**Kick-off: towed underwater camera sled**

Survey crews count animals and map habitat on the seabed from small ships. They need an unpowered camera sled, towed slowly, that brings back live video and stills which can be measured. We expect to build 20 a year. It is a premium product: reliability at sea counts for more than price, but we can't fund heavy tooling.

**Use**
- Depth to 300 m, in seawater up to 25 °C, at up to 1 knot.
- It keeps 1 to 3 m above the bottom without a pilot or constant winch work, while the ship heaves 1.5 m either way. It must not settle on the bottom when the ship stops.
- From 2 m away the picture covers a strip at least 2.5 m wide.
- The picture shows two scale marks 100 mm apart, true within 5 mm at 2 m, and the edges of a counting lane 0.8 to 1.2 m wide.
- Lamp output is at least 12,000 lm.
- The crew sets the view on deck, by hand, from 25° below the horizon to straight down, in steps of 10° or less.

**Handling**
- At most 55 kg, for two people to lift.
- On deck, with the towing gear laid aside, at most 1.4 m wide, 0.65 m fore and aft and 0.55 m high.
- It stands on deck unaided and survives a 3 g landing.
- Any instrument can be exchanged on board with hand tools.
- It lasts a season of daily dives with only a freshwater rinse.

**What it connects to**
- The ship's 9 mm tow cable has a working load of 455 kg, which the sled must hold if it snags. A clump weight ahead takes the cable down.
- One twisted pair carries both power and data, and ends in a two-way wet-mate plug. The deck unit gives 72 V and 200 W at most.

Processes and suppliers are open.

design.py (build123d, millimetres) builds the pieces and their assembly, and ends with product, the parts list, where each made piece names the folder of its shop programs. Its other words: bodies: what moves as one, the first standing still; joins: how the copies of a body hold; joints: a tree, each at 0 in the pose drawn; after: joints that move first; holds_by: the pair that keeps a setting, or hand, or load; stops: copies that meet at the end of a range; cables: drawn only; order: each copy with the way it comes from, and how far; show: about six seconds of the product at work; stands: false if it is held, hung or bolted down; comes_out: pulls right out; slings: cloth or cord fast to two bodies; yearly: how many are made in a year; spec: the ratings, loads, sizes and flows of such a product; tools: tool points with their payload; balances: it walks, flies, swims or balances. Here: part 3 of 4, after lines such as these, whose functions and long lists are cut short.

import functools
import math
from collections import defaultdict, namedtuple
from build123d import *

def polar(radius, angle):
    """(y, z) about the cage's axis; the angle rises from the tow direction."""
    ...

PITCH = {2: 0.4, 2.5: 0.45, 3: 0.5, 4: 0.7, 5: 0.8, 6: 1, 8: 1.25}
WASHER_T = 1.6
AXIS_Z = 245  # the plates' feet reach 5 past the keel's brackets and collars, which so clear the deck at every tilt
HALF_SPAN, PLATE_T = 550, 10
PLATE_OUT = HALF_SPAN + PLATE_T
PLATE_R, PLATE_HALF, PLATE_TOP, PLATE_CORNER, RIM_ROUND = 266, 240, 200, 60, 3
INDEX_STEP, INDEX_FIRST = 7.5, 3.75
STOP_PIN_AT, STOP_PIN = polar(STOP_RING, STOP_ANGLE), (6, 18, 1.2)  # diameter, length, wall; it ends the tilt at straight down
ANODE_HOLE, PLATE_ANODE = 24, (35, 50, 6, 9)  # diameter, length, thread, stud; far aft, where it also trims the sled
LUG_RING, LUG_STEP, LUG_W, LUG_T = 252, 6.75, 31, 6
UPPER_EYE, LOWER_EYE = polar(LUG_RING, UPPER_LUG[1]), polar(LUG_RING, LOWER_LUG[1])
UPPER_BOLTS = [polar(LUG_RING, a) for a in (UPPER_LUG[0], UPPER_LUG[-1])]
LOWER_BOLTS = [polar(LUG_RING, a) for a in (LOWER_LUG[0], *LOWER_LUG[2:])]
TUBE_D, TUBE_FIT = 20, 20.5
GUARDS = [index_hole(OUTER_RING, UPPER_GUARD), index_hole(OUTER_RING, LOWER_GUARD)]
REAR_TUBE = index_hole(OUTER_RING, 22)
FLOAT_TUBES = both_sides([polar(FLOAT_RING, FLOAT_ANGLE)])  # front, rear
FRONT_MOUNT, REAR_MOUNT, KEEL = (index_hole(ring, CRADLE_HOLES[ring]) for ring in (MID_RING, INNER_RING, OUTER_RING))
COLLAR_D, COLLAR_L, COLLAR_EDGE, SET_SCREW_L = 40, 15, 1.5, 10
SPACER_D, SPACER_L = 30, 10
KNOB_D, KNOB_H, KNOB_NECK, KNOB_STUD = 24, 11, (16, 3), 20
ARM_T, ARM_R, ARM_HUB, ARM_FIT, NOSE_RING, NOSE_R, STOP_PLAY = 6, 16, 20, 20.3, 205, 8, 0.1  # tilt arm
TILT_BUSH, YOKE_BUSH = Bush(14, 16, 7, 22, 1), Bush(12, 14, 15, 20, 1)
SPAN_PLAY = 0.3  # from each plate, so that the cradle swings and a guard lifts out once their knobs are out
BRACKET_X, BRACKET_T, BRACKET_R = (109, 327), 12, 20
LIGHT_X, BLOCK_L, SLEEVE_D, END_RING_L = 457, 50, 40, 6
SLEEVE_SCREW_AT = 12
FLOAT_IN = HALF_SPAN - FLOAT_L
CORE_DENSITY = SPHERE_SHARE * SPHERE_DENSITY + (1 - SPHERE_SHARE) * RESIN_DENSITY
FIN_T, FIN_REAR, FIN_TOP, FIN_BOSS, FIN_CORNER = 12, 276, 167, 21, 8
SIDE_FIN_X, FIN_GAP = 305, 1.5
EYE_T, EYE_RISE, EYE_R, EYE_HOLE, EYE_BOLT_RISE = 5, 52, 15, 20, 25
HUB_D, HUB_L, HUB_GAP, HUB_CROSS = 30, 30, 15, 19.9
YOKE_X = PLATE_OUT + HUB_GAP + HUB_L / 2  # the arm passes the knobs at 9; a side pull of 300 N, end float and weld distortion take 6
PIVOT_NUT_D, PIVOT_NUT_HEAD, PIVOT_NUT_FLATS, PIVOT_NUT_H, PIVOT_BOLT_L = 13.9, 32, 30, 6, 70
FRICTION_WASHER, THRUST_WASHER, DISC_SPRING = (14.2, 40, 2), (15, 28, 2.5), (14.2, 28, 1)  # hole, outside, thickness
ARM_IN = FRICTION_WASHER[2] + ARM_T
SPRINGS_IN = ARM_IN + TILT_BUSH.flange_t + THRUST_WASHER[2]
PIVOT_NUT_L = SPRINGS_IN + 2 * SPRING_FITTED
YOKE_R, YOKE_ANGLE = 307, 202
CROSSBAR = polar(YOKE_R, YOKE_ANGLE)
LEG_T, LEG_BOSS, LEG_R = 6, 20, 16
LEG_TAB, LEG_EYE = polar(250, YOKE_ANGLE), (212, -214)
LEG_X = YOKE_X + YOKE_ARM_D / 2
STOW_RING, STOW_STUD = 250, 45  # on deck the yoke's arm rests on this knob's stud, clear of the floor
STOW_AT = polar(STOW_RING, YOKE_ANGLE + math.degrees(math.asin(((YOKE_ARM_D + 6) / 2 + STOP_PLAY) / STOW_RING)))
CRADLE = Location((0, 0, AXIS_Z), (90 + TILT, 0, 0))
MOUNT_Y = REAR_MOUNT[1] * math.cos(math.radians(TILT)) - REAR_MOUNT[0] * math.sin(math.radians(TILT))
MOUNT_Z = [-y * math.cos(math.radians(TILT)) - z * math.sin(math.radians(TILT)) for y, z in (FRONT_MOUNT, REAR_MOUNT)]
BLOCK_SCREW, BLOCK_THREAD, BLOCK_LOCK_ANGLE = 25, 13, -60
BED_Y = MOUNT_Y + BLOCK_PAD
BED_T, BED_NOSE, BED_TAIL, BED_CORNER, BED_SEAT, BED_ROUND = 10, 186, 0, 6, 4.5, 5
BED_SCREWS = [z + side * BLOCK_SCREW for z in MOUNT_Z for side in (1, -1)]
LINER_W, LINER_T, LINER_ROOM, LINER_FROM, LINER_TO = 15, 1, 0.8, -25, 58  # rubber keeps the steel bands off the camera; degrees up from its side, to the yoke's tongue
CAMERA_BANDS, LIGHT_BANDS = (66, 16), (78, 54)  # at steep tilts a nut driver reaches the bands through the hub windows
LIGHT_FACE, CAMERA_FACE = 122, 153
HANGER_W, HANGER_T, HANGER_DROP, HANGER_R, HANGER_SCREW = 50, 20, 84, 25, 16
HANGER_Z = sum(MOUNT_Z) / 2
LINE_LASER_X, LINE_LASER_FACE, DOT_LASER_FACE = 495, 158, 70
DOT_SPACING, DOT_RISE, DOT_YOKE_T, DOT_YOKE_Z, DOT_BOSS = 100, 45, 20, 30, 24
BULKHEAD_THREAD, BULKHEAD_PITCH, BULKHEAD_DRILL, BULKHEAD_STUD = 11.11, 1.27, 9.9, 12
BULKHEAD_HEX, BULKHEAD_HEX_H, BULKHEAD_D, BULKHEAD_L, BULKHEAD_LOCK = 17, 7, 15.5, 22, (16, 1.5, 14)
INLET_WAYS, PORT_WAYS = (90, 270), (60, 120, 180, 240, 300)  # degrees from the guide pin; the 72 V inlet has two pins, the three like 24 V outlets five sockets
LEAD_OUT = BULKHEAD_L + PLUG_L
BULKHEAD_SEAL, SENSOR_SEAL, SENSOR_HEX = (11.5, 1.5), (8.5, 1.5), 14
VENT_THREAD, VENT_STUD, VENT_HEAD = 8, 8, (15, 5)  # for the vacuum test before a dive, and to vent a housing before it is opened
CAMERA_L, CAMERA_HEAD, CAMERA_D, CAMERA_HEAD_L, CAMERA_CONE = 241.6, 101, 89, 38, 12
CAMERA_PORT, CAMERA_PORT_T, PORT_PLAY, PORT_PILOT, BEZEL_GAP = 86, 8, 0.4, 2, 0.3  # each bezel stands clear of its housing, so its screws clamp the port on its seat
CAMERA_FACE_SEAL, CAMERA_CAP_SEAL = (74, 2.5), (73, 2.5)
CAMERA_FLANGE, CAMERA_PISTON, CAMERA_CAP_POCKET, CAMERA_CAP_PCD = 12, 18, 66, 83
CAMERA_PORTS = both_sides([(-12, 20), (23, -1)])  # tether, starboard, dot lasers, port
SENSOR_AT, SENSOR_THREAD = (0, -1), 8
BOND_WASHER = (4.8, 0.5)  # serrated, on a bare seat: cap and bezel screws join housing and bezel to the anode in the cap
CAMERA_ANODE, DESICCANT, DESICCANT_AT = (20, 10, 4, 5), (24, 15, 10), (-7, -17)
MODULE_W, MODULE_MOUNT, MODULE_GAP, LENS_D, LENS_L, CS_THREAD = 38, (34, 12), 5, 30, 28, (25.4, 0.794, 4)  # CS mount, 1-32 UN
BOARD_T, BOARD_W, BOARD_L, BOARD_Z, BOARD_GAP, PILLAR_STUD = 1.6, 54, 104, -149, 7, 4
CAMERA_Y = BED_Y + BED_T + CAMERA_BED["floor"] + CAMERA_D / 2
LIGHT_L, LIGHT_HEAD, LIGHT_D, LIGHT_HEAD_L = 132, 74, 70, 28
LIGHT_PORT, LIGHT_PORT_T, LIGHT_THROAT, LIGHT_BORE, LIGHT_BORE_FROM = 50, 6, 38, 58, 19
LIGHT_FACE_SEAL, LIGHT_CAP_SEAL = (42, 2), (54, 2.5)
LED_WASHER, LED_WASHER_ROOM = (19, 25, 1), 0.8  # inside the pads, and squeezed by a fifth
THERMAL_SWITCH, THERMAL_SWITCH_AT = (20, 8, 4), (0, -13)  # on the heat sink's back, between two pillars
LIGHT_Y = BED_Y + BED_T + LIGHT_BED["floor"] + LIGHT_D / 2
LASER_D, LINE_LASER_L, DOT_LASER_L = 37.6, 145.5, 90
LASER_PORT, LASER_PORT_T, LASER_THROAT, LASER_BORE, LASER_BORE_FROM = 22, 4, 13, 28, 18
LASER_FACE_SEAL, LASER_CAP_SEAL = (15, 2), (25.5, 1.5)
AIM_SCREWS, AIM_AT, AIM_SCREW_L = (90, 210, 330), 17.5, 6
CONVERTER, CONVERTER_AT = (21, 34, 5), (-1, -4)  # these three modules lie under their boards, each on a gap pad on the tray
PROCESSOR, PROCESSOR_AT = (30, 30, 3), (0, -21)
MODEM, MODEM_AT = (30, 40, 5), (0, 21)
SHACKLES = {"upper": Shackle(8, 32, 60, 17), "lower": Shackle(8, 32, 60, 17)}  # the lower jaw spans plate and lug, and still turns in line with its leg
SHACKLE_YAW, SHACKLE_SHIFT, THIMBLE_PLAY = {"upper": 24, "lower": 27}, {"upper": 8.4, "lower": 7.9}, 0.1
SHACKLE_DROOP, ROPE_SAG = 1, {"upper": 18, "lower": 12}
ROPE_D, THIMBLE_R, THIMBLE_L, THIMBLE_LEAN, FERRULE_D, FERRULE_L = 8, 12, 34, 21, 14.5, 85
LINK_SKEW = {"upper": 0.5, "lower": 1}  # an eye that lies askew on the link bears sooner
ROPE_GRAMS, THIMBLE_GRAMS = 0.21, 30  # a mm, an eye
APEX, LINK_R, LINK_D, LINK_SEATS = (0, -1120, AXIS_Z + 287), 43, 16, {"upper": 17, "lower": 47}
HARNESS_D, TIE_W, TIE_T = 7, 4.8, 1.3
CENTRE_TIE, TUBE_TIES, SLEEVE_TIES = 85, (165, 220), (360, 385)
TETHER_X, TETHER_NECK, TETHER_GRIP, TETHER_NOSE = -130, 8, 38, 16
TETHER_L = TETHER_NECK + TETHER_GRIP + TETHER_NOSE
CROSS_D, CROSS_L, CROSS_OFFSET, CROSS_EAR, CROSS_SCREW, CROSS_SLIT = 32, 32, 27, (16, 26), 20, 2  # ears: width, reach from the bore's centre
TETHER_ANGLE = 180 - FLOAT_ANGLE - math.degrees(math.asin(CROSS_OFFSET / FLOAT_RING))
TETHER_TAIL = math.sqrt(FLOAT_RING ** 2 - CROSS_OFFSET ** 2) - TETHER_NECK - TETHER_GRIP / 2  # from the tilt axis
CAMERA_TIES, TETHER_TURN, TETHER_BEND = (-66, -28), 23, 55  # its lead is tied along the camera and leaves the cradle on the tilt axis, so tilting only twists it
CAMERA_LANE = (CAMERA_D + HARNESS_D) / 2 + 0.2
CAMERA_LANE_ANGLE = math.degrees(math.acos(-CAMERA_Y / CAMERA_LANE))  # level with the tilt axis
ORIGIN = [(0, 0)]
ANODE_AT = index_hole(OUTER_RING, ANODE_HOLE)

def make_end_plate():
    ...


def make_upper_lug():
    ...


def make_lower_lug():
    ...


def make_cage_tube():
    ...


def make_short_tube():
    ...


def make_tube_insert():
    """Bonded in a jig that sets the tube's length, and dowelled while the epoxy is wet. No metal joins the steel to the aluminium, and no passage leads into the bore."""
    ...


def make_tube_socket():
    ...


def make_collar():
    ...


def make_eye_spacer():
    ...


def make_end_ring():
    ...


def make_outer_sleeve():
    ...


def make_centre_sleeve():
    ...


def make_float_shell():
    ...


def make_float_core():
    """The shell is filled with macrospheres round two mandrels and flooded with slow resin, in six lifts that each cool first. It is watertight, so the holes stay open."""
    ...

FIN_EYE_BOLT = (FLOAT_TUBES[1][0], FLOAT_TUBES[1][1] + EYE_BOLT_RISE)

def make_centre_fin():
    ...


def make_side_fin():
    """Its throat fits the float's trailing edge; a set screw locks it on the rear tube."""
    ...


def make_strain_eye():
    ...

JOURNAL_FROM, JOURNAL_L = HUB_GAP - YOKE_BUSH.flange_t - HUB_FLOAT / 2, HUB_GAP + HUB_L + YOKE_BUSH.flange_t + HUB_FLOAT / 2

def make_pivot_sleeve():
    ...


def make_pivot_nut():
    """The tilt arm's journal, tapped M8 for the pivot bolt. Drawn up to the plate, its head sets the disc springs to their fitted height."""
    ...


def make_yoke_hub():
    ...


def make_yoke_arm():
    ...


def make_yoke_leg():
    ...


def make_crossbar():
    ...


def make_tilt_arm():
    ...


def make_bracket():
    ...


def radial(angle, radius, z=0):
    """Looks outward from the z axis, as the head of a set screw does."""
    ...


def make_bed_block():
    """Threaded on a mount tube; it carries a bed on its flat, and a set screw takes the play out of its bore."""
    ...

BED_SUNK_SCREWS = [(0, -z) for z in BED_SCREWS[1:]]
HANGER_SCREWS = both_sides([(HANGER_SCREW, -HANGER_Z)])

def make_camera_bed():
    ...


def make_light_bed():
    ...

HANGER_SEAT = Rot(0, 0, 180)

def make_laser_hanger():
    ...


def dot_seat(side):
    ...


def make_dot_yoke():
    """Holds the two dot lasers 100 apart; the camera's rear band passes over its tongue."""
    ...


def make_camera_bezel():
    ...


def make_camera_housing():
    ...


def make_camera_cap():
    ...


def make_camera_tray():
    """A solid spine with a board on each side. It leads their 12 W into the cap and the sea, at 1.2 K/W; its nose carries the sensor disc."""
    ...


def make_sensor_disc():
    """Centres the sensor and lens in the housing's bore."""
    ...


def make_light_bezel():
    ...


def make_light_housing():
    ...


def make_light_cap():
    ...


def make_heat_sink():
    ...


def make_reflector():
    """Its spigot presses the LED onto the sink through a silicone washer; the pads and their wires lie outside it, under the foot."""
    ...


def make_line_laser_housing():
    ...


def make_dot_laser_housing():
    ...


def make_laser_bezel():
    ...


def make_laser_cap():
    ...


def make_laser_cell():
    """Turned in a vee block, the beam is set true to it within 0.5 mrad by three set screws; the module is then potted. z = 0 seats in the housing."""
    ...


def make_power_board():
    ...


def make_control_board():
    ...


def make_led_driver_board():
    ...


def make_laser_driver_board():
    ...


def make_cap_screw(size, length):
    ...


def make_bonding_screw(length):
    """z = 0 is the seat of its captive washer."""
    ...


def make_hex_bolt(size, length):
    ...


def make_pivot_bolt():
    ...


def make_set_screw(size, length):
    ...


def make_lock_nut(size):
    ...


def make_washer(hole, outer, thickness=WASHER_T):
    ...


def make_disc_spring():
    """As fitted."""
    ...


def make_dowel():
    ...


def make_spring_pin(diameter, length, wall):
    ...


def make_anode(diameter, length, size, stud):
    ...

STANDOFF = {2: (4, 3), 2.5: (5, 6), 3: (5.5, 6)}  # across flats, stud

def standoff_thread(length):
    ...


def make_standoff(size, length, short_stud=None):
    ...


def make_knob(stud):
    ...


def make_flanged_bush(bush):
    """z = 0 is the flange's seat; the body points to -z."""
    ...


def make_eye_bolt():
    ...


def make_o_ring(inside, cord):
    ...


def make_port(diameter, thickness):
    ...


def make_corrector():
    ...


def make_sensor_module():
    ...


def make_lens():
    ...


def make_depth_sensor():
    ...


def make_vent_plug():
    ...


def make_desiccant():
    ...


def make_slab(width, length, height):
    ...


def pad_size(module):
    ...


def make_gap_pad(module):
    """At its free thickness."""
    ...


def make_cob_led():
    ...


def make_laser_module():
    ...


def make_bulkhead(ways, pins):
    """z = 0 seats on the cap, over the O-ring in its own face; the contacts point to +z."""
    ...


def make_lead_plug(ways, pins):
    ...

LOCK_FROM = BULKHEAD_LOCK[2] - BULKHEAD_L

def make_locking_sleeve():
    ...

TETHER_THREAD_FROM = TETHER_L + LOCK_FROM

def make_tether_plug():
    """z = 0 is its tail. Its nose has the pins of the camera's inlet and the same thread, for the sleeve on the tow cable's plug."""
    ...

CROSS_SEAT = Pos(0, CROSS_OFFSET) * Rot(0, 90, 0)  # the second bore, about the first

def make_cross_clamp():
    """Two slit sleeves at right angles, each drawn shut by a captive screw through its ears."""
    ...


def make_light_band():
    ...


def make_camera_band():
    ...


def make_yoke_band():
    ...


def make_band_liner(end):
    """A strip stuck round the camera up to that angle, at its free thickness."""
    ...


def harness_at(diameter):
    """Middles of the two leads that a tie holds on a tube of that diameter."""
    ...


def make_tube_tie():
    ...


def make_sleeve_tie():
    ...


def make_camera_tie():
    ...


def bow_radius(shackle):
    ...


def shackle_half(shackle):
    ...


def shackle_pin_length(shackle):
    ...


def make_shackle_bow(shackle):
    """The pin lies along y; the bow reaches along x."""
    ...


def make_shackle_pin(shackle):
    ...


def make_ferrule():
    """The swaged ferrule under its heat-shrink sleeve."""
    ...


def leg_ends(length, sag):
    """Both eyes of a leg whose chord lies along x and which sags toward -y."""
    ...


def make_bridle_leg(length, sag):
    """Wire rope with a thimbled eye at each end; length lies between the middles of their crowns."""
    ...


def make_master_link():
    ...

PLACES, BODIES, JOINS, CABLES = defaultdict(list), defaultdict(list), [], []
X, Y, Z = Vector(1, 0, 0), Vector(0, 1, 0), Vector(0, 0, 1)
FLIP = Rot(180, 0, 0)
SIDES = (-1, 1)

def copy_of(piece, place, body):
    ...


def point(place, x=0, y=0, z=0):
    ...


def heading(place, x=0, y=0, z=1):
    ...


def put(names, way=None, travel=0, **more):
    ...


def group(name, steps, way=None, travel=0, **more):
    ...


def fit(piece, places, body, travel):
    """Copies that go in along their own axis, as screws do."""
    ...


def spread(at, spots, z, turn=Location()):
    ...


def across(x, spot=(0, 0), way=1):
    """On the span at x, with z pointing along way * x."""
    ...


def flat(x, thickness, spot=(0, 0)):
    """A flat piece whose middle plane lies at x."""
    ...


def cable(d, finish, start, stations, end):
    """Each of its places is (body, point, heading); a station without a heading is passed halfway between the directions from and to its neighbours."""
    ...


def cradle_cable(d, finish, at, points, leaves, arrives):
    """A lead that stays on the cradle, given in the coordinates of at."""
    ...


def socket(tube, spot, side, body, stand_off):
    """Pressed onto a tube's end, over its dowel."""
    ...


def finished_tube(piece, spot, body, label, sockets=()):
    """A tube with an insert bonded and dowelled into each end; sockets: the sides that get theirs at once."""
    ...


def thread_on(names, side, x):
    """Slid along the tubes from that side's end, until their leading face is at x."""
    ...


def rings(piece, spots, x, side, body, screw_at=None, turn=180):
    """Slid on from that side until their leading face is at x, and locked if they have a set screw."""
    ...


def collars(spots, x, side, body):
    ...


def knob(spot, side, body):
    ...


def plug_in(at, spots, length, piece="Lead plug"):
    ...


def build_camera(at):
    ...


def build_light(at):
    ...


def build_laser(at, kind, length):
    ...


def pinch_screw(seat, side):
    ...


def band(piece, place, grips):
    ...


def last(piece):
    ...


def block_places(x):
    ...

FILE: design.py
def bed_blocks(x, side):
    return thread_on([copy_of("Bed block", place, "cradle") for place in block_places(x)], side, x - side * BLOCK_L / 2)


def lay_bed(piece, x):
    at = CRADLE * Pos(x, BED_Y, 0)
    deck = at * Rot(-90, 0, 0)
    return [
        put(copy_of(piece, at, "cradle"), heading(deck), 30),
        fit("Screw M5x16", spread(deck, BED_SUNK_SCREWS, BED_SEAT), "cradle", 50),
        fit("Screw M5x20", spread(deck, [(0, -BED_SCREWS[0])], BED_T), "cradle", 30),
        fit("Set screw", [place * radial(BLOCK_LOCK_ANGLE, TUBE_D / 2 + SET_SCREW_L) for place in block_places(x)], "cradle", 20)]


def friction_pivot(side):
    """Disc springs press the tilt arm against the plate through a friction washer, so the cradle stays where the hand leaves it."""
    inward = lambda depth: across(side * (HALF_SPAN - depth), way=-side)
    arm = copy_of("Tilt arm", flat(side * (HALF_SPAN - ARM_IN + ARM_T / 2), ARM_T), "cradle")
    bush = copy_of("Flanged bush", inward(ARM_IN), "cradle")
    JOINS.append([bush, arm, "press"])
    stack = [("Disc spring", inward(PIVOT_NUT_L) * FLIP), ("Disc spring", inward(SPRINGS_IN)), ("Washer M14", inward(SPRINGS_IN - THRUST_WASHER[2]))]
    nut = [put(copy_of("Pivot nut", across(side * HALF_SPAN, way=side), "frame")), *[put(copy_of(piece, place, "frame"), X * side, PIVOT_NUT_L + 2) for piece, place in stack]]
    return [
        put(arm, X * side, 12), put(bush, X * -side, 10), *group(f"pivot nut {side:+d}", nut, X * -side, 12),
        put(copy_of("Friction washer", inward(0), "frame"), X * side, 5)]


def build_cradle():
    """Three tubes, four brackets and the instruments: it tilts as one about the cage's axis."""
    mounts, up, ahead = (FRONT_MOUNT, REAR_MOUNT), heading(CRADLE, 0, 1, 0), heading(CRADLE)
    steps = [finished_tube("Mount tube", FRONT_MOUNT, "cradle", "front mount tube"), put("@front mount tube")]
    steps += [finished_tube("Mount tube", REAR_MOUNT, "cradle", "rear mount tube"), put("@rear mount tube", Y, 30)]
    front_tube, rear_tube = (f"Mount tube-{k}" for k in (1, 2))
    steps += [finished_tube("Keel tube", KEEL, "cradle", "keel tube"), put("@keel tube", -Z, 30), bed_blocks(0, 1)]
    centre_sleeves, rear_sleeves = {}, {}
    for side in SIDES:
        inner, outer = ((side * (x - BRACKET_T / 2), side * (x + BRACKET_T / 2)) for x in BRACKET_X)
        bracket = lambda faces: thread_on(copy_of("Bracket", flat(sum(faces) / 2, BRACKET_T), "cradle"), side, faces[0])
        steps += rings("Centre sleeve", mounts, side * BLOCK_L / 2, side, "cradle", SLEEVE_SCREW_AT)
        steps += [*collars([KEEL], inner[0] - side * COLLAR_L, side, "cradle"), bracket(inner), *collars([*mounts, KEEL], inner[1], side, "cradle")]
        steps += [*collars([*mounts, KEEL], outer[0] - side * COLLAR_L, side, "cradle"), bracket(outer), *collars([KEEL], outer[1], side, "cradle")]
        steps += rings("Outer sleeve", mounts, outer[1], side, "cradle", SLEEVE_SCREW_AT)
        steps += [bed_blocks(side * LIGHT_X, side), *rings("End ring", mounts, side * (LIGHT_X + BLOCK_L / 2), side, "cradle")]
        steps += collars(mounts, side * (LIGHT_X + BLOCK_L / 2 + END_RING_L), side, "cradle")
        centre_sleeves[side], rear_sleeves[side] = last("Centre sleeve"), last("Outer sleeve")
        steps += [socket(tube, spot, side, "cradle", ARM_IN) for tube, spot in zip((front_tube, rear_tube), mounts)]
        steps += [socket(last("Keel tube"), KEEL, side, "cradle", SPAN_PLAY), *friction_pivot(side)]

    camera = CRADLE * Pos(0, CAMERA_Y, CAMERA_FACE)
    steps += [*lay_bed("Camera bed", 0), *group("camera", build_camera(camera), up, 80)]
    yoke_at = CRADLE * Pos(0, CAMERA_Y, DOT_YOKE_Z)
    yoke = copy_of("Dot laser yoke", yoke_at, "cradle")
    housing, camera_bed = last("Camera housing"), last("Camera bed")
    front, rear = (CRADLE * Pos(0, CAMERA_Y, z) for z in CAMERA_BANDS)
    liners = [copy_of("Camera band liner", front, "cradle"), *[copy_of("Yoke band liner", rear * Rot(0, turn, 0), "cradle") for turn in (0, 180)]]
    JOINS.extend([liner, housing, "glue"] for liner in liners)
    steps += [put(liners, in_place="wound"), put(yoke, up, 40), band("Camera band", front, [liners[0], camera_bed]), band("Yoke band", rear, [*liners[1:], camera_bed, yoke])]
    steps += plug_in(camera, CAMERA_PORTS[:1], CAMERA_L, "Inlet plug") + plug_in(camera, CAMERA_PORTS[1:], CAMERA_L, "Outlet plug")
    tails = [(x, CAMERA_Y + y, CAMERA_FACE - CAMERA_L - LEAD_OUT) for x, y in CAMERA_PORTS]
    for side in SIDES:
        seat = (side * DOT_SPACING / 2, CAMERA_Y + DOT_RISE)
        dot = CRADLE * Pos(*seat, DOT_LASER_FACE)
        steps += [*group(f"dot laser {side:+d}", build_laser(dot, "Dot", DOT_LASER_L), -ahead, 50), pinch_screw(yoke_at * dot_seat(side), -side)]
        steps += plug_in(dot, ORIGIN, DOT_LASER_L)
        JOINS.append([yoke, last("Dot laser housing"), "clamp"])
        x, y, z = tails[2]
        loop = [(28, -8, -20), (50, 6, 4)] if side > 0 else [(26, 0, -18), (34, 30, 4), (0, 38, 26), (-40, 25, 34)]  # both clear the centre fin and its collars
        run = [tails[2], *[(x + a, y + b, z + c) for a, b, c in loop], (*seat, DOT_LASER_FACE - DOT_LASER_L - LEAD_OUT)]
        cradle_cable(HARNESS_D, "black rubber", CRADLE, run, (0, 0, -1), (0, 0, 1))

        x = side * LIGHT_X
        light, line = CRADLE * Pos(x, LIGHT_Y, LIGHT_FACE), CRADLE * Pos(side * LINE_LASER_X, BED_Y - HANGER_DROP, LINE_LASER_FACE)
        outboard = Rot(0, 90 - 90 * side, 0)
        hanger_at = CRADLE * Pos(side * LINE_LASER_X, BED_Y - HANGER_DROP, HANGER_Z) * outboard
        hanger = copy_of("Laser hanger", hanger_at, "cradle")
        steps += [*lay_bed("Light bed", x), put(hanger, -up, 60), fit("Screw M5x16", spread(CRADLE * Pos(x, BED_Y) * Rot(-90, 0, 0), HANGER_SCREWS, BED_SEAT), "cradle", 30)]
        steps += [*group(f"line laser {side:+d}", build_laser(line, "Line", LINE_LASER_L), ahead, 130), pinch_screw(hanger_at * HANGER_SEAT, -1), *plug_in(line, ORIGIN, LINE_LASER_L)]
        JOINS.append([hanger, last("Line laser housing"), "clamp"])
        steps += group(f"light {side:+d}", build_light(light), up, 40)
        steps += [band("Light band", CRADLE * Pos(x, LIGHT_Y, z) * outboard, [last("Light housing"), last("Light bed")]) for z in LIGHT_BANDS] + plug_in(light, ORIGIN, LIGHT_L)

        for piece, places, host in (("Sleeve tie", [CENTRE_TIE], centre_sleeves[side]), ("Tube tie", TUBE_TIES, rear_tube), ("Sleeve tie", SLEEVE_TIES, rear_sleeves[side])):
            ties = [copy_of(piece, CRADLE * Pos(side * at, MOUNT_Y, MOUNT_Z[1]) * Rot(0, 90, 0), "cradle") for at in places]
            JOINS.extend([tie, host, "tie"] for tie in ties)
            steps.append(put(ties, in_place="tied"))
        tail = tails[1 if side > 0 else 3]
        for k, (lane, low) in enumerate(harness_at(TUBE_D)):
            z, high = MOUNT_Z[1] + lane, MOUNT_Y + harness_at(SLEEVE_D)[0][1]
            run = [(50 + 4 * k, tail[1] - 4, tail[2] - 24), (76 + 8 * k, tail[1] - 14, tail[2] + 4), (56 + 8 * k, -40, -20), (51 + 8 * k, high + 2, z - 26), (CENTRE_TIE - 4, high, z), (BRACKET_X[0] + 12, high + 1, z)]
            run += [(at, MOUNT_Y + low, z) for at in (TUBE_TIES[0], TUBE_TIES[0] + 15, TUBE_TIES[1] - 15, TUBE_TIES[1])] + [(BRACKET_X[1] - 20, high + 1, z)] + [(at, high, z) for at in SLEEVE_TIES]
            end, y, back = ((LIGHT_X, LIGHT_Y, LIGHT_FACE - LIGHT_L - LEAD_OUT), (LINE_LASER_X, BED_Y - HANGER_DROP, LINE_LASER_FACE - LINE_LASER_L - LEAD_OUT))[k]
            run += [(LIGHT_X - 45 - 4 * k, high + 2 - 8 * k, z - 28), (end - 48, (y * 5 + high) / 6, back + 4), (end - 24, y, back - 24), (end, y, back)]
            cradle_cable(HARNESS_D, "black rubber", CRADLE, [tail, *[(side * a, b, c) for a, b, c in run]], (0, 0, -1), (0, 0, 1))
    return steps + tether_lead(tails[0], housing)


def tether_lead(tail, housing):
    """From the inlet plug's tail it turns down and forward, is tied along the camera, runs out along the tilt axis and then slants up and aft to the tether plug."""
    places = [CRADLE * Pos(0, CAMERA_Y, z) * Rot(0, 0, CAMERA_LANE_ANGLE) for z in CAMERA_TIES]
    ties = [copy_of("Camera tie", place, "cradle") for place in places]
    JOINS.extend([tie, housing, "tie"] for tie in ties)
    ahead, outward = heading(CRADLE), Vector(0, *polar(1, TETHER_ANGLE))
    x, y, z = tail
    run = [("cradle", point(CRADLE, x - 1, y - TETHER_TURN, z - TETHER_TURN), heading(CRADLE, -1, -8, 0)), ("cradle", point(CRADLE, x - 6, y - 2 * TETHER_TURN, z), heading(CRADLE, -1, 0, 4))]
    run += [("cradle", point(place, 0, CAMERA_LANE), ahead) for place in (places[0] * Pos(0, 0, -TETHER_TURN), *places)]
    run += [("cradle", point(CRADLE, TETHER_X + TETHER_BEND), -X), ("frame", across(TETHER_X, polar(TETHER_BEND, TETHER_ANGLE)).position, outward)]
    cable(HARNESS_D, "black rubber", ("cradle", point(CRADLE, *tail), -ahead), run, ("frame", across(TETHER_X, polar(TETHER_TAIL, TETHER_ANGLE)).position, outward))
    return [put(ties, in_place="tied")]


def fitted_plate(side):
    """An end plate with its two tow lugs, the tilt's stop pin, and the anode that guards it wherever its coat is chafed."""
    plate = copy_of("End plate", flat(side * (HALF_SPAN + PLATE_T / 2), PLATE_T), "frame")
    pin = copy_of("Stop pin", across(side * (PLATE_OUT - STOP_PIN[1] / 2), STOP_PIN_AT), "frame")
    JOINS.append([pin, plate, "press"])
    steps = [put(plate), put(pin, X * -side, PLATE_T + 2), fit("Plate anode", [across(side * HALF_SPAN, ANODE_AT, -side)], "frame", PLATE_T + 2)]
    for piece, bolts in (("Upper lug", UPPER_BOLTS), ("Lower lug", LOWER_BOLTS)):
        steps += [
            put(copy_of(piece, flat(side * (HALF_SPAN - LUG_T / 2), LUG_T), "frame"), X * -side, 10),
            fit("Washer M8", [across(side * PLATE_OUT, spot, side) for spot in bolts], "frame", 5),
            fit("Bolt M8x30", [across(side * (PLATE_OUT + WASHER_T), spot, side) for spot in bolts], "frame", 35),
            fit("Lock nut M8", [across(side * (HALF_SPAN - LUG_T), spot, -side) for spot in bolts], "frame", 15)]
    return steps


def float_bolts(side):
    return [
        fit("Washer M6", [across(side * PLATE_OUT, spot, side) for spot in FLOAT_TUBES], "frame", 5),
        fit("Bolt M6x25", [across(side * (PLATE_OUT + WASHER_T), spot, side) for spot in FLOAT_TUBES], "frame", 30),
        knob(REAR_TUBE, side, "frame")]


def build_cage():
    """Built out from the near plate: floats, fins and collars are threaded on before the far plate closes it."""
    def float_on(side):
        place = across(side * FLOAT_IN, way=side)
        steps = [put(copy_of("Float shell", place, "frame")), put(copy_of("Float core", place, "frame"), in_place="poured")]
        return group(f"float {side:+d}", steps, X, HALF_SPAN - min(side * FLOAT_IN, side * HALF_SPAN) + 5)

    def side_fin(x):
        fin = thread_on(copy_of("Side fin", flat(x, FIN_T), "frame"), 1, x - FIN_T / 2)
        lock = fit("Set screw", [across(x, REAR_TUBE) * Pos(-TUBE_D / 2 - SET_SCREW_L, 0) * Rot(0, -90, 0)], "frame", 15)
        return [*collars([REAR_TUBE], x - FIN_T / 2 - COLLAR_L, 1, "frame"), fin, lock, *collars([REAR_TUBE], x + FIN_T / 2, 1, "frame")]

    top_tube, eye_face = FLOAT_TUBES[1], FIN_T / 2 + EYE_T
    steps = [*fitted_plate(-1), finished_tube("Cage tube", REAR_TUBE, "frame", "rear tube", sockets=[-1]), put("@rear tube", X, 30)]
    rear_tube = last("Cage tube")
    for label, spot in (("front float tube", FLOAT_TUBES[0]), ("rear float tube", top_tube)):
        steps += [finished_tube("Cage tube", spot, "frame", label), put("@" + label, X, 30)]
    tether_tube = last("Cage tube")
    steps += [*float_bolts(-1), *float_on(-1), *side_fin(-SIDE_FIN_X), *collars(FLOAT_TUBES, -FLOAT_IN, 1, "frame")]
    holder = across(TETHER_X, top_tube) * Rot(0, 0, 180 - TETHER_ANGLE)
    clamp = copy_of("Cross clamp", holder, "frame")
    steps.append(thread_on(clamp, 1, TETHER_X - CROSS_L / 2))
    fin = [put(copy_of("Centre fin", flat(0, FIN_T), "frame"))]
    fin += [put(copy_of("Strain eye", flat(side * (FIN_T + EYE_T) / 2, EYE_T, top_tube), "frame"), X * side, 10) for side in SIDES]
    fin += [fit("Screw M5x30", [across(-eye_face, FIN_EYE_BOLT, -1)], "frame", 35), fit("Lock nut M5", [across(eye_face, FIN_EYE_BOLT)], "frame", 12)]
    spacer = lambda x: thread_on(copy_of("Eye spacer", across(x, top_tube), "frame"), 1, x)
    steps += [*collars([top_tube], -eye_face - SPACER_L - COLLAR_L, 1, "frame"), spacer(-eye_face - SPACER_L), *collars([REAR_TUBE], -FIN_T / 2 - COLLAR_L, 1, "frame")]
    steps += [*group("centre fin", fin, X, HALF_SPAN + 30), spacer(eye_face), *collars([top_tube], eye_face + SPACER_L, 1, "frame"), *collars([REAR_TUBE], FIN_T / 2, 1, "frame")]
    steps += [*collars(FLOAT_TUBES, FLOAT_IN - COLLAR_L, 1, "frame"), *side_fin(SIDE_FIN_X), *float_on(1), socket(rear_tube, REAR_TUBE, 1, "frame", 0)]
    steps += [*group("far plate", fitted_plate(1), X, 60), *float_bolts(1)]
    tail = holder * CROSS_SEAT * Pos(0, 0, -TETHER_NECK - TETHER_GRIP / 2)
    plug, mouth = copy_of("Tether plug", tail, "frame"), [tail * Pos(0, 0, TETHER_L)]
    JOINS.extend([clamp, held, "clamp"] for held in (tether_tube, plug))
    return [*steps, put(plug, -heading(tail), TETHER_L), fit("Dummy plug", mouth, "frame", 15), fit("Locking sleeve", mouth, "frame", 50)]


def build_yoke():
    """A welded U that swings about the cage's axis; the drag chain hangs from its two eyes."""
    bar = copy_of("Crossbar", across(0, CROSSBAR), "yoke")
    along = Vector(0, *polar(1, YOKE_ANGLE))
    welded, fitted = [put(bar)], []
    for side in SIDES:
        leg = copy_of("Yoke leg", flat(side * (LEG_X + LEG_T / 2), LEG_T), "yoke")
        arm = copy_of("Yoke arm", Location(Plane(origin=(side * YOKE_X, 0, AXIS_Z), x_dir=X, z_dir=along)), "yoke")
        hub = copy_of("Yoke hub", flat(side * YOKE_X, HUB_L) * Rot(0, 0, 90 - YOKE_ANGLE), "yoke")
        JOINS.extend([[leg, bar, "weld"], [arm, bar, "weld"], [leg, arm, "weld"]])  # TIG; the leg's tab is welded along both sides of the arm, and takes the chain's moment past the fish-mouth
        JOINS.append([hub, arm, "press"])
        welded += [put(arm, -along, 20), put(leg, X * side, 10)]
        fitted.append(put(hub, -along, 45))
        for way in SIDES:  # a bush from each end lines the hub and the arm's eye, and keeps the aluminium off the sleeve
            fitted.append(fit("Yoke bush", [across(side * YOKE_X + way * HUB_L / 2, way=way)], "yoke", YOKE_BUSH.length))
            JOINS.extend([last("Yoke bush"), seat, "press"] for seat in (hub, arm))
        fitted += [
            fit("Eye bolt", [across(side * LEG_X, LEG_EYE, -side) * Rot(0, 0, 90)], "yoke", 20),
            fit("Lock nut M6", [across(side * (LEG_X + LEG_T), LEG_EYE, side)], "yoke", 12),
            put(copy_of("Pivot sleeve", across(side * PLATE_OUT, way=side), "frame"), X * -side, JOURNAL_L)]
    return welded + fitted


def link_plane():
    forward = (Vector(APEX) - Vector(0, -PLATE_HALF, AXIS_Z)).normalized()
    return Location(Plane(origin=APEX, x_dir=X, z_dir=forward.cross(X)))


SLINGS, LEG_LENGTHS = [], {}


def bridle_leg(level, side, link):
    """From a shackle on one lug to the master link. The upper pair swings with the link as one bail; the lower legs go slack as it drops."""
    body, kind = ("bridle", "Shackle") if level == "upper" else (LOWER_SHACKLES[side], "Lower shackle")
    sizes = SHACKLES[level]
    y, z = UPPER_EYE if level == "upper" else LOWER_EYE
    hole = Vector(side * (HALF_SPAN - LUG_T / 2), y, AXIS_Z + z)
    seat_angle = math.radians(LINK_SEATS[level])
    seat = point(link_plane(), side * LINK_R * math.sin(seat_angle), LINK_R * math.cos(seat_angle))
    forward = Vector(0, (seat - hole).Y, (seat - hole).Z).normalized().rotate(Axis.X, SHACKLE_DROOP)
    normal = forward.cross(X) * side
    yaw = math.radians(SHACKLE_YAW[level])
    shackle = Location(Plane(origin=hole, x_dir=forward * math.cos(yaw) - X * side * math.sin(yaw), z_dir=normal)) * Pos(0, SHACKLE_SHIFT[level])
    centre = point(shackle, sizes.length - bow_radius(sizes))
    pull = seat - centre
    crown = centre + (pull - normal * pull.dot(normal)).normalized() * bow_radius(sizes)
    pull = (seat - crown).normalized()
    bearing = lambda wire: THIMBLE_R - (ROPE_D - 1 + wire) / 2 - THIMBLE_PLAY
    LEG_LENGTHS[level] = length = (seat - crown).length - bearing(sizes.wire) - bearing(LINK_D) + LINK_SKEW[level]
    place = Location(Plane(origin=crown + pull * bearing(sizes.wire), x_dir=pull, z_dir=pull.cross(normal) * side))
    bow, leg = copy_of(f"{kind} bow", shackle, body), copy_of(f"{level.title()} bridle leg", place, "bridle")
    ferrules = [copy_of("Ferrule", place * end * Pos(THIMBLE_L, 0) * Rot(0, 90, 0), "bridle") for end in leg_ends(length, ROPE_SAG[level])]
    JOINS.extend([[leg, bow, "tie"], [leg, link, "tie"]])  # each thimbled eye is linked through the shackle or the ring and swings there
    JOINS.extend([ferrule, leg, "crimp"] for ferrule in ferrules)
    if level == "lower":
        SLINGS.append([leg, body, "bridle"])
    return [
        put(bow, forward if level == "upper" else Vector(0, y, z).normalized(), 50), fit(f"{kind} pin", [shackle * Pos(0, shackle_half(sizes)) * Rot(-90, 0, 0)], body, 65),
        fit(f"Lock nut M{sizes.wire}", [shackle * Pos(0, -shackle_half(sizes)) * Rot(90, 0, 0)], body, 12), put(leg, in_place="threaded"), put(ferrules, along=leg)]


def free_hinge(name, body, spot, **more):
    return {"name": name, "type": "hinge", "on": "frame", "moves": body, "at": [0, spot[0], AXIS_Z + spot[1]], "axis": [1, 0, 0], "holds_by": "load", **more}


LOWER_SHACKLES = {-1: "near lower shackle", 1: "far lower shackle"}
TILT_KNOBS = {f"{end} {name} knob": (spot, side) for side, end in zip(SIDES, ("near", "far")) for name, spot in (("front", FRONT_MOUNT), ("rear", REAR_MOUNT), ("keel", KEEL))}


def build_sled():
    steps = [*build_cage(), *group("cradle", build_cradle(), -Z, 380, turn={"at": [0, 0, AXIS_Z], "axis": [1, 0, 0], "angle": 2 * INDEX_STEP}), *group("chain yoke", build_yoke(), Y, 330)]
    for side in SIDES:
        end = side * (PLATE_OUT + JOURNAL_L)
        steps += [fit("Washer M8", [across(end, way=side)], "frame", 5), fit("Pivot bolt", [across(end + side * WASHER_T, way=side)], "frame", PIVOT_BOLT_L + 5)]
    steps += [knob(spot, side, name) for name, (spot, side) in TILT_KNOBS.items()]
    steps.append(put(copy_of("Stow knob", across(HALF_SPAN, STOW_AT, -1), "stow knob"), path=[[-STOW_STUD - 2, 0, 0], [0, 100, 70]]))
    for label, spot, path in (("lower guard", GUARDS[1], [[0, 0, 50], [0, -120, 0]]), ("upper guard", GUARDS[0], [[0, -80, 0]])):
        steps += [finished_tube("Guard tube", spot, "frame", label, sockets=SIDES), put("@" + label, path=path), *[knob(spot, side, "frame") for side in SIDES]]
    link = copy_of("Master link", link_plane(), "bridle")
    steps.append(put(link, -Y, 50))
    for level in ("upper", "lower"):
        for side in SIDES:
            steps += bridle_leg(level, side, link)
    return steps


ORDER = build_sled()
LOWER_GUARD_SOCKET = f"Tube socket-{len(PLACES['Tube socket']) - 3}"

if __name__ == "__main__":
    def copies(piece, shape):
        return [place * shape for place in PLACES[piece]]

    assembly = Compound(children=[
        *copies("End plate", make_end_plate()),  # End plate
        *copies("Upper lug", make_upper_lug()),  # Upper lug
        *copies("Lower lug", make_lower_lug()),  # Lower lug
        *copies("Cage tube", make_cage_tube()),  # Cage tube
        *copies("Keel tube", make_short_tube()),  # Keel tube
        *copies("Mount tube", make_short_tube()),  # Mount tube
        *copies("Guard tube", make_short_tube()),  # Guard tube
        *copies("Tube insert", make_tube_insert()),  # Tube insert
        *copies("Tube socket", make_tube_socket()),  # Tube socket
        *copies("Collar", make_collar()),  # Collar
        *copies("Eye spacer", make_eye_spacer()),  # Eye spacer
        *copies("Outer sleeve", make_outer_sleeve()),  # Outer sleeve
        *copies("Centre sleeve", make_centre_sleeve()),  # Centre sleeve
        *copies("End ring", make_end_ring()),  # End ring
        *copies("Float shell", make_float_shell()),  # Float shell
        *copies("Centre fin", make_centre_fin()),  # Centre fin
        *copies("Side fin", make_side_fin()),  # Side fin
        *copies("Strain eye", make_strain_eye()),  # Strain eye
        *copies("Pivot sleeve", make_pivot_sleeve()),  # Pivot sleeve
        *copies("Pivot nut", make_pivot_nut()),  # Pivot nut
        *copies("Yoke hub", make_yoke_hub()),  # Yoke hub
        *copies("Yoke arm", make_yoke_arm()),  # Yoke arm
        *copies("Yoke leg", make_yoke_leg()),  # Yoke leg
        *copies("Crossbar", make_crossbar()),  # Crossbar
        *copies("Tilt arm", make_tilt_arm()),  # Tilt arm
        *copies("Bracket", make_bracket()),  # Bracket
        *copies("Bed block", make_bed_block()),  # Bed block
        *copies("Camera bed", make_camera_bed()),  # Camera bed
        *copies("Light bed", make_light_bed()),  # Light bed
        *copies("Laser hanger", make_laser_hanger()),  # Laser hanger
        *copies("Dot laser yoke", make_dot_yoke()),  # Dot laser yoke
        *copies("Camera bezel", make_camera_bezel()),  # Camera bezel
        *copies("Camera housing", make_camera_housing()),  # Camera housing
        *copies("Camera cap", make_camera_cap()),  # Camera cap
        *copies("Camera tray", make_camera_tray()),  # Camera tray
        *copies("Sensor disc", make_sensor_disc()),  # Sensor disc
        *copies("Light bezel", make_light_bezel()),  # Light bezel
        *copies("Light housing", make_light_housing()),  # Light housing
        *copies("Light cap", make_light_cap()),  # Light cap
        *copies("Heat sink", make_heat_sink()),  # Heat sink
        *copies("Reflector", make_reflector()),  # Reflector
        *copies("Laser bezel", make_laser_bezel()),  # Laser bezel
        *copies("Line laser housing", make_line_laser_housing()),  # Line laser housing
        *copies("Dot laser housing", make_dot_laser_housing()),  # Dot laser housing
        *copies("Laser cap", make_laser_cap()),  # Laser cap
        *copies("Laser cell", make_laser_cell()),  # Laser cell
        *copies("Power board", make_power_board()),  # Power board
        *copies("Control board", make_control_board()),  # Control board
        *copies("LED driver board", make_led_driver_board()),  # LED driver board
        *copies("Laser driver board", make_laser_driver_board()),  # Laser driver board
        *copies("Float core", make_float_core()),  # Float core
        *copies("Camera port", make_port(CAMERA_PORT, CAMERA_PORT_T)),  # Camera port
        *copies("Light port", make_port(LIGHT_PORT, LIGHT_PORT_T)),  # Light port
        *copies("Laser port", make_port(LASER_PORT, LASER_PORT_T)),  # Laser port
        *copies("Corrector lens", make_corrector()),  # Corrector lens
        *copies("Lens", make_lens()),  # Lens
        *copies("Sensor module", make_sensor_module()),  # Sensor module
        *copies("Depth sensor", make_depth_sensor()),  # Depth sensor
        *copies("Vent plug", make_vent_plug()),  # Vent plug
        *copies("Camera anode", make_anode(*CAMERA_ANODE)),  # Camera anode
        *copies("Plate anode", make_anode(*PLATE_ANODE)),  # Plate anode
        *copies("Desiccant", make_desiccant()),  # Desiccant
        *copies("Converter", make_slab(*CONVERTER)),  # Converter
        *copies("Gap pad", make_gap_pad(CONVERTER)),  # Gap pad
        *copies("Processor", make_slab(*PROCESSOR)),  # Processor
        *copies("Processor pad", make_gap_pad(PROCESSOR)),  # Processor pad
        *copies("Modem", make_slab(*MODEM)),  # Modem
        *copies("Modem pad", make_gap_pad(MODEM)),  # Modem pad
        *copies("COB LED", make_cob_led()),  # COB LED
        *copies("LED washer", make_washer(*LED_WASHER)),  # LED washer
        *copies("Thermal switch", make_slab(*THERMAL_SWITCH)),  # Thermal switch
        *copies("Line laser module", make_laser_module()),  # Line laser module
        *copies("Dot laser module", make_laser_module()),  # Dot laser module
        *copies("Bulkhead connector", make_bulkhead(PORT_WAYS, pins=True)),  # Bulkhead connector
        *copies("Inlet connector", make_bulkhead(INLET_WAYS, pins=True)),  # Inlet connector
        *copies("Outlet connector", make_bulkhead(PORT_WAYS, pins=False)),  # Outlet connector
        *copies("Lead plug", make_lead_plug(PORT_WAYS, pins=False)),  # Lead plug
        *copies("Inlet plug", make_lead_plug(INLET_WAYS, pins=False)),  # Inlet plug
        *copies("Outlet plug", make_lead_plug(PORT_WAYS, pins=True)),  # Outlet plug
        *copies("Locking sleeve", make_locking_sleeve()),  # Locking sleeve
        *copies("Tether plug", make_tether_plug()),  # Tether plug
        *copies("Dummy plug", make_lead_plug(INLET_WAYS, pins=False)),  # Dummy plug
        *copies("Cross clamp", make_cross_clamp()),  # Cross clamp
        *copies("Camera face seal", make_o_ring(*CAMERA_FACE_SEAL)),  # Camera face seal
        *copies("Camera cap seal", make_o_ring(*CAMERA_CAP_SEAL)),  # Camera cap seal

        *copies("Light face seal", make_o_ring(*LIGHT_FACE_SEAL)),  # Light face seal
        *copies("Light cap seal", make_o_ring(*LIGHT_CAP_SEAL)),  # Light cap seal
        *copies("Laser face seal", make_o_ring(*LASER_FACE_SEAL)),  # Laser face seal
        *copies("Laser cap seal", make_o_ring(*LASER_CAP_SEAL)),  # Laser cap seal
        *copies("Connector seal", make_o_ring(*BULKHEAD_SEAL)),  # Connector seal
        *copies("Sensor seal", make_o_ring(*SENSOR_SEAL)),  # Sensor seal
        *copies("Light band", make_light_band()),  # Light band
        *copies("Camera band", make_camera_band()),  # Camera band
        *copies("Yoke band", make_yoke_band()),  # Yoke band
        *copies("Camera band liner", make_band_liner(180 - LINER_FROM)),  # Camera band liner
        *copies("Yoke band liner", make_band_liner(LINER_TO)),  # Yoke band liner
        *copies("Tube tie", make_tube_tie()),  # Tube tie
        *copies("Sleeve tie", make_sleeve_tie()),  # Sleeve tie
        *copies("Camera tie", make_camera_tie()),  # Camera tie
        *copies("Shackle bow", make_shackle_bow(SHACKLES["upper"])),  # Shackle bow
        *copies("Shackle pin", make_shackle_pin(SHACKLES["upper"])),  # Shackle pin
        *copies("Lower shackle bow", make_shackle_bow(SHACKLES["lower"])),  # Lower shackle bow
        *copies("Lower shackle pin", make_shackle_pin(SHACKLES["lower"])),  # Lower shackle pin
        *copies("Ferrule", make_ferrule()),  # Ferrule
        *copies("Upper bridle leg", make_bridle_leg(LEG_LENGTHS["upper"], ROPE_SAG["upper"])),  # Upper bridle leg
        *copies("Lower bridle leg", make_bridle_leg(LEG_LENGTHS["lower"], ROPE_SAG["lower"])),  # Lower bridle leg
        *copies("Master link", make_master_link()),  # Master link
        *copies("Eye bolt", make_eye_bolt()),  # Eye bolt
        *copies("Knob", make_knob(KNOB_STUD)),  # Knob
        *copies("Stow knob", make_knob(STOW_STUD)),  # Stow knob
        *copies("Flanged bush", make_flanged_bush(TILT_BUSH)),  # Flanged bush
        *copies("Yoke bush", make_flanged_bush(YOKE_BUSH)),  # Yoke bush
        *copies("Friction washer", make_washer(*FRICTION_WASHER)),  # Friction washer
        *copies("Disc spring", make_disc_spring()),  # Disc spring
        *copies("Dowel", make_dowel()),  # Dowel
        *copies("Stop pin", make_spring_pin(*STOP_PIN)),  # Stop pin
        *copies("Set screw", make_set_screw(5, SET_SCREW_L)),  # Set screw
        *copies("Aiming screw", make_set_screw(2, AIM_SCREW_L)),  # Aiming screw
        *copies("Pivot bolt", make_pivot_bolt()),  # Pivot bolt
        *copies("Bolt M8x30", make_hex_bolt(8, 30)),  # Bolt M8x30
        *copies("Bolt M6x25", make_hex_bolt(6, 25)),  # Bolt M6x25
        *copies("Washer M8", make_washer(8.4, 16)),  # Washer M8
        *copies("Washer M14", make_washer(*THRUST_WASHER)),  # Washer M14
        *copies("Washer M6", make_washer(6.4, 18)),  # Washer M6
        *copies("Lock nut M5", make_lock_nut(5)),  # Lock nut M5
        *copies("Lock nut M6", make_lock_nut(6)),  # Lock nut M6
        *copies("Lock nut M8", make_lock_nut(8)),  # Lock nut M8
        *copies("Screw M2x5", make_cap_screw(2, 5)),  # Screw M2x5
        *copies("Screw M2x8", make_cap_screw(2, 8)),  # Screw M2x8
        *copies("Screw M2x10", make_cap_screw(2, 10)),  # Screw M2x10
        *copies("Screw M2.5x5", make_cap_screw(2.5, 5)),  # Screw M2.5x5
        *copies("Screw M2.5x8", make_cap_screw(2.5, 8)),  # Screw M2.5x8
        *copies("Screw M2.5x16", make_cap_screw(2.5, 16)),  # Screw M2.5x16
        *copies("Bezel bonding screw", make_bonding_screw(12)),  # Bezel bonding screw
        *copies("Cap bonding screw", make_bonding_screw(20)),  # Cap bonding screw
        *copies("Screw M3x6", make_cap_screw(3, 6)),  # Screw M3x6
        *copies("Screw M3x10", make_cap_screw(3, 10)),  # Screw M3x10
        *copies("Screw M3x12", make_cap_screw(3, 12)),  # Screw M3x12
        *copies("Screw M4x20", make_cap_screw(4, 20)),  # Screw M4x20
        *copies("Screw M5x16", make_cap_screw(5, 16)),  # Screw M5x16
        *copies("Screw M5x20", make_cap_screw(5, 20)),  # Screw M5x20
        *copies("Screw M5x30", make_cap_screw(5, 30)),  # Screw M5x30
        *copies("Standoff M2x10", make_standoff(2, 10)),  # Standoff M2x10
        *copies("Standoff M2.5x5", make_standoff(2.5, 5)),  # Standoff M2.5x5
        *copies("Standoff M3x7", make_standoff(3, BOARD_GAP, PILLAR_STUD)),  # Standoff M3x7
        *copies("Standoff M3x25", make_standoff(3, 25)),  # Standoff M3x25
        *copies("Standoff M3x30", make_standoff(3, 30)),  # Standoff M3x30
    ])


def made(folder, material, finish):
    return {"folder": folder, "material": material, "finish": finish}


def stainless(name, **more):
    return {"bought": name, "material": "stainless steel 316", "finish": "stainless steel", **more}


def unit(name, material, finish, grams, *threads):
    return {"bought": name, "material": material, "finish": finish, "grams": grams, **({"threads": list(threads)} if threads else {})}


def thread(male, d, pitch, start, end):
    return {"male": male, "d": d, "pitch": pitch, "from": [0, 0, start], "to": [0, 0, end]}


def standoff(size, length, grams, short_stud=None):
    flats, stud = STANDOFF[size][0], short_stud or STANDOFF[size][1]
    ends = thread(True, size, PITCH[size], 0, -stud), thread(False, size, PITCH[size], length, length - standoff_thread(length))
    return unit(f"brass board pillar M{size}, {length} long, stud {stud}, hexagon {flats}", "brass", "brass", grams, *ends)


def bulkhead(contacts_and_shell, material, finish, grams):
    ends = thread(True, BULKHEAD_THREAD, BULKHEAD_PITCH, 0, -BULKHEAD_STUD), thread(True, *BULKHEAD_LOCK[:2], BULKHEAD_LOCK[2], BULKHEAD_L)
    return unit(f"micro circular wet-mate bulkhead connector, keyed, {contacts_and_shell}, 7/16-20 UNF with face O-ring, 300 V 5 A", material, finish, grams, *ends)


def anode(diameter, length, size, stud, grams):
    return unit(f"zinc anode {diameter} x {length} with cast-in stud M{size} x {stud}", "zinc", "zinc", grams, thread(True, size, PITCH[size], 0, -stud))


def knurled_knob(stud, grams):
    return unit(f"flat knurled knob {KNOB_D} x {KNOB_H} with stainless stud M6 x {stud} and captive spring washer", "PA6-GF30", BLACK, grams, thread(True, 6, PITCH[6], 0, -stud))


def safety_shackle(sizes, rating, grams, pin=False):
    threads = {"threads": [thread(True, sizes.wire, PITCH[sizes.wire], 3 - 2 * shackle_half(sizes), -shackle_pin_length(sizes))]} if pin else {}
    return stainless(f"long wide D safety shackle {sizes.wire} mm, 316, {rating} kg", grams=grams, **threads)


def wire_rope(length):
    name = f"wire rope sling, 7 mm 7 x 19 stainless 316, clear-coated to 8, two thimbles, {length + 2 * THIMBLE_R:.0f} long, 500 kg"
    return unit(name, "wire rope", "stainless steel", round(ROPE_GRAMS * length + 2 * THIMBLE_GRAMS))


def thermal_pad(module, grams):
    return unit("self-adhesive ultra-soft thermal pad {:g} x {:g} x {:g}, 5 W/mK".format(*pad_size(module)), "silicone", "grey rubber", grams)


def bonding_screw(length, grams):
    name = f"socket cap screw M2.5 x {length} with captive serrated washer, A4"
    return stainless(name, grams=grams, threads=[thread(True, 2.5, PITCH[2.5], 0, BOND_WASHER[1] - length)])


def o_ring(size):
    return {"bought": "ORING {}x{}".format(*size), "material": "rubber NBR", "finish": "black rubber"}


ALUMINIUM, ACETAL, STEEL = "aluminium 6061-T6", "acetal (POM)", "stainless steel 316"
TITANIUM = "titanium grade 2"
DUPLEX = "stainless steel 2205"
SAPPHIRE = "glass"
PLUG = "brass"
YELLOW, BLACK, WHITE, ANODISED, GREY_METAL = "#d9a80a paint", "#1b1b20 plastic", "#e2dcd0 plastic", "#2b282c anodised aluminium", "#55504c titanium"
KNOB_OUT, STOW_OUT = (360 * (stud + 1) / PITCH[6] for stud in (KNOB_STUD, STOW_STUD))
KNOBS_OUT, KNOBS_IN = dict.fromkeys(TILT_KNOBS, KNOB_OUT), dict.fromkeys(TILT_KNOBS, 0)

product = {
    "name": "Towed underwater camera sled",
    "yearly": 20,
    "pieces": {
        "End plate": made("end_plate", ALUMINIUM, YELLOW),
        "Upper lug": made("upper_lug", DUPLEX, "stainless steel"),
        "Lower lug": made("lower_lug", DUPLEX, "stainless steel"),
        "Cage tube": made("cage_tube", ALUMINIUM, YELLOW),
        "Keel tube": made("short_tube", ALUMINIUM, YELLOW),
        "Mount tube": made("short_tube", ALUMINIUM, YELLOW),
        "Guard tube": made("short_tube", ALUMINIUM, YELLOW),
        "Tube insert": made("tube_insert", STEEL, "stainless steel"),
        "Tube socket": made("tube_socket", ACETAL, BLACK),
        "Collar": made("collar", ACETAL, BLACK),
        "Eye spacer": made("eye_spacer", ACETAL, BLACK),
        "Outer sleeve": made("outer_sleeve", ACETAL, WHITE),
        "Centre sleeve": made("centre_sleeve", ACETAL, WHITE),
        "End ring": made("end_ring", ACETAL, WHITE),
        "Float shell": made("float_shell", "HDPE", "#dc5f14 plastic"),
        "Centre fin": made("centre_fin", ACETAL, BLACK),
        "Side fin": made("side_fin", ACETAL, BLACK),
        "Strain eye": made("strain_eye", STEEL, "stainless steel"),
        "Pivot sleeve": made("pivot_sleeve", STEEL, "stainless steel"),
        "Pivot nut": made("pivot_nut", STEEL, "stainless steel"),
        "Yoke hub": made("yoke_hub", ACETAL, "#c9b995 plastic"),
        "Yoke arm": made("yoke_arm", ALUMINIUM, YELLOW),
        "Yoke leg": made("yoke_leg", ALUMINIUM, YELLOW),
        "Crossbar": made("crossbar", ALUMINIUM, YELLOW),
        "Tilt arm": made("tilt_arm", ALUMINIUM, YELLOW),
        "Bracket": made("bracket", ACETAL, BLACK),
        "Bed block": made("bed_block", ACETAL, BLACK),
        "Camera bed": made("camera_bed", ACETAL, BLACK),
        "Light bed": made("light_bed", ACETAL, BLACK),
        "Laser hanger": made("laser_hanger", ACETAL, BLACK),
        "Dot laser yoke": made("dot_yoke", ACETAL, BLACK),
        "Camera bezel": made("camera_bezel", ALUMINIUM, ANODISED),
        "Camera housing": made("camera_housing", ALUMINIUM, ANODISED),
        "Camera cap": made("camera_cap", ALUMINIUM, ANODISED),
        "Camera tray": made("camera_tray", ALUMINIUM, "aluminium"),
        "Sensor disc": made("sensor_disc", ALUMINIUM, ANODISED),
        "Light bezel": made("light_bezel", ACETAL, BLACK),
        "Light housing": made("light_housing", TITANIUM, GREY_METAL),
        "Light cap": made("light_cap", TITANIUM, GREY_METAL),
        "Heat sink": made("heat_sink", ALUMINIUM, "aluminium"),
        "Reflector": made("reflector", ALUMINIUM, "polished aluminium"),
        "Laser bezel": made("laser_bezel", ACETAL, BLACK),
        "Line laser housing": made("line_laser_housing", TITANIUM, GREY_METAL),
        "Dot laser housing": made("dot_laser_housing", TITANIUM, GREY_METAL),
        "Laser cap": made("laser_cap", TITANIUM, GREY_METAL),
        "Laser cell": made("laser_cell", ALUMINIUM, "aluminium"),
        "Power board": made("power_board", "FR4", "green plastic"),
        "Control board": made("control_board", "FR4", "green plastic"),
        "LED driver board": made("led_driver_board", "FR4", "green plastic"),
        "Laser driver board": made("laser_driver_board", "FR4", "green plastic"),
        "Float core": unit("buoyancy casting kit for 600 m: 10 mm macrospheres, 0.23 g/cm3, and slow two-part syntactic resin, 0.6 g/cm3", "resin", "#d8cfb0 plastic",
                           round(make_float_core().volume * CORE_DENSITY / 1000)),
        "Camera port": unit("sapphire window 86 x 8", SAPPHIRE, "clear", 185),
        "Light port": unit("sapphire window 50 x 6", SAPPHIRE, "clear", 47),
        "Laser port": unit("sapphire window 22 x 4", SAPPHIRE, "clear", 6),
        "Corrector lens": unit("plano-concave water-correcting lens 68 x 12, R32", "glass", "clear", 94),
        "Lens": unit("CS-mount lens 4.52 mm f/2.0", "aluminium", ANODISED, 55, thread(True, *CS_THREAD[:2], 0, -CS_THREAD[2])),
        "Sensor module": unit("12.3 MP CMOS image sensor module with CS mount, global reset and strobe output, 15-way ribbon of 1 mm pitch, 3.3 V 1 W", "aluminium", BLACK, 30, thread(False, *CS_THREAD[:2], BOARD_T + MODULE_MOUNT[1], BOARD_T + 6)),
        "Depth sensor": unit("depth and temperature sensor, 50 bar, M8 with face seal, 3.3 V", STEEL, "stainless steel", 11, thread(True, SENSOR_THREAD, PITCH[8], 0, -CAMERA_FLANGE - 2)),
        "Vent plug": stainless("vent and vacuum test plug M8 with face seal, 316", grams=9, threads=[thread(True, VENT_THREAD, PITCH[VENT_THREAD], 0, -VENT_STUD)]),
        "Camera anode": anode(*CAMERA_ANODE, 23),
        "Plate anode": anode(*PLATE_ANODE, 343),
        "Desiccant": unit("self-adhesive desiccant pack 2 g", "card", "white plastic", 2.5),
        "Converter": unit("DC-DC converter module, 36 to 80 V in, 24 V 8 A out, land grid", "PPS-GF40", BLACK, 12),
        "Gap pad": thermal_pad(CONVERTER, 5.5),
        "Processor": unit("solder-down processor module with HD video encoder and Ethernet PHY, 30 x 30, 5 V 4 W", "FR4", "green plastic", 6),
        "Processor pad": thermal_pad(PROCESSOR, 13.5),
        "Modem": unit("solder-down HomePlug AV line modem module with its coupling transformer, 100BASE-TX, 30 x 40, 3.3 V 2 W", "FR4", "green plastic", 10),
        "Modem pad": thermal_pad(MODEM, 9),
        "COB LED": unit("COB LED lamp module 24 x 24, 18 V 54 W, 8000 lm, 5000 K, 13 A in flashes of 1 ms", "aluminium", "#fff3c4 plastic", 3),
        "LED washer": unit("silicone washer 19 x 25 x 1", "silicone", "white rubber", 0.25),
        "Thermal switch": unit("bimetal thermal switch 20 x 8 x 4, opens at 65 C within 5, closes when cool, 24 V DC 5 A", "aluminium", "aluminium", 2),
        "Line laser module": unit("line laser module 12 x 30, 520 nm, 100 mW, 5 V 2.5 W", "brass", "brass", 18),
        "Dot laser module": unit("dot laser module 12 x 30, 520 nm, 5 mW, 5 V 1 W", "brass", "brass", 18),
        "Bulkhead connector": bulkhead("5 pins, titanium shell", TITANIUM, GREY_METAL, 22),
        "Inlet connector": bulkhead("2 pins, anodised aluminium", "aluminium", ANODISED, 17),
        "Outlet connector": bulkhead("5 sockets, anodised aluminium", "aluminium", ANODISED, 17),
        "Lead plug": unit("micro circular wet-mate inline plug, 5 sockets, moulded on its lead", PLUG, "black rubber", 14),
        "Inlet plug": unit("micro circular wet-mate inline plug, 2 sockets, moulded on its lead", PLUG, "black rubber", 14),
        "Outlet plug": unit("micro circular wet-mate inline plug, 5 pins, moulded on its lead", PLUG, "black rubber", 14),
        "Locking sleeve": unit("locking sleeve for micro circular connectors", ACETAL, "#2f5fb0 plastic", 6, thread(False, *BULKHEAD_LOCK[:2], LOCK_FROM, 2)),
        "Tether plug": unit("micro circular wet-mate inline connector for the tow cable, keyed, 2 pins, threaded for a locking sleeve, 300 V 5 A", PLUG, "black rubber", 30,
                            thread(True, *BULKHEAD_LOCK[:2], TETHER_THREAD_FROM, TETHER_L)),
        "Dummy plug": unit("micro circular wet-mate dummy plug, 2 sockets", "rubber CR", "black rubber", 8),  # on deck it takes the place of the tow cable's plug
        "Cross clamp": unit("two-way cross clamp for 20 tube, with two captive A4 screws", "PA6-GF30", BLACK, 60),
        "Camera face seal": o_ring(CAMERA_FACE_SEAL),
        "Camera cap seal": o_ring(CAMERA_CAP_SEAL),
        "Light face seal": o_ring(LIGHT_FACE_SEAL),
        "Light cap seal": o_ring(LIGHT_CAP_SEAL),
        "Laser face seal": o_ring(LASER_FACE_SEAL),
        "Laser cap seal": o_ring(LASER_CAP_SEAL),
        "Connector seal": o_ring(BULKHEAD_SEAL),
        "Sensor seal": o_ring(SENSOR_SEAL),
        "Light band": stainless("worm-drive hose clip DIN 3017, 70-90 x 12, W5", grams=26, flexible=True),
        "Camera band": stainless("worm-drive hose clip DIN 3017, 100-120 x 12, W5", grams=31, flexible=True),
        "Yoke band": stainless("worm-drive hose clip DIN 3017, 100-120 x 12, W5", grams=31, flexible=True),
        "Camera band liner": unit("self-adhesive EPDM strip 15 x 1, 180 long", "rubber EPDM", "black rubber", 3.2),
        "Yoke band liner": unit("self-adhesive EPDM strip 15 x 1, 65 long", "rubber EPDM", "black rubber", 1.2),
        "Tube tie": unit("cable tie 4.8 x 160, black nylon, 220 N", "PA6", BLACK, 1),
        "Sleeve tie": unit("cable tie 4.8 x 200, black nylon, 220 N", "PA6", BLACK, 1),
        "Camera tie": unit("cable tie 4.8 x 370, black nylon, 220 N", "PA6", BLACK, 2),
        "Shackle bow": safety_shackle(SHACKLES["upper"], 480, 72),
        "Shackle pin": safety_shackle(SHACKLES["upper"], 480, 26, pin=True),
        "Lower shackle bow": safety_shackle(SHACKLES["lower"], 480, 72),
        "Lower shackle pin": safety_shackle(SHACKLES["lower"], 480, 26, pin=True),
        "Ferrule": unit("swage ferrule for 7 mm wire rope in a heat-shrink sleeve", "copper", BLACK, 42),
        "Upper bridle leg": wire_rope(LEG_LENGTHS["upper"]),
        "Lower bridle leg": wire_rope(LEG_LENGTHS["lower"]),
        "Master link": stainless("welded round master link 16 x 70, 316, 900 kg", grams=435),
        "Eye bolt": stainless("eye bolt M6 x 16, stainless A4, 75 kg", grams=28, threads=[thread(True, 6, PITCH[6], 0, -16)]),
        "Knob": knurled_knob(KNOB_STUD, 11),
        "Stow knob": knurled_knob(STOW_STUD, 16),
        "Flanged bush": unit("flanged plain bush 14 x 16 x 7, flange 22, plastic", ACETAL, BLACK, 1),
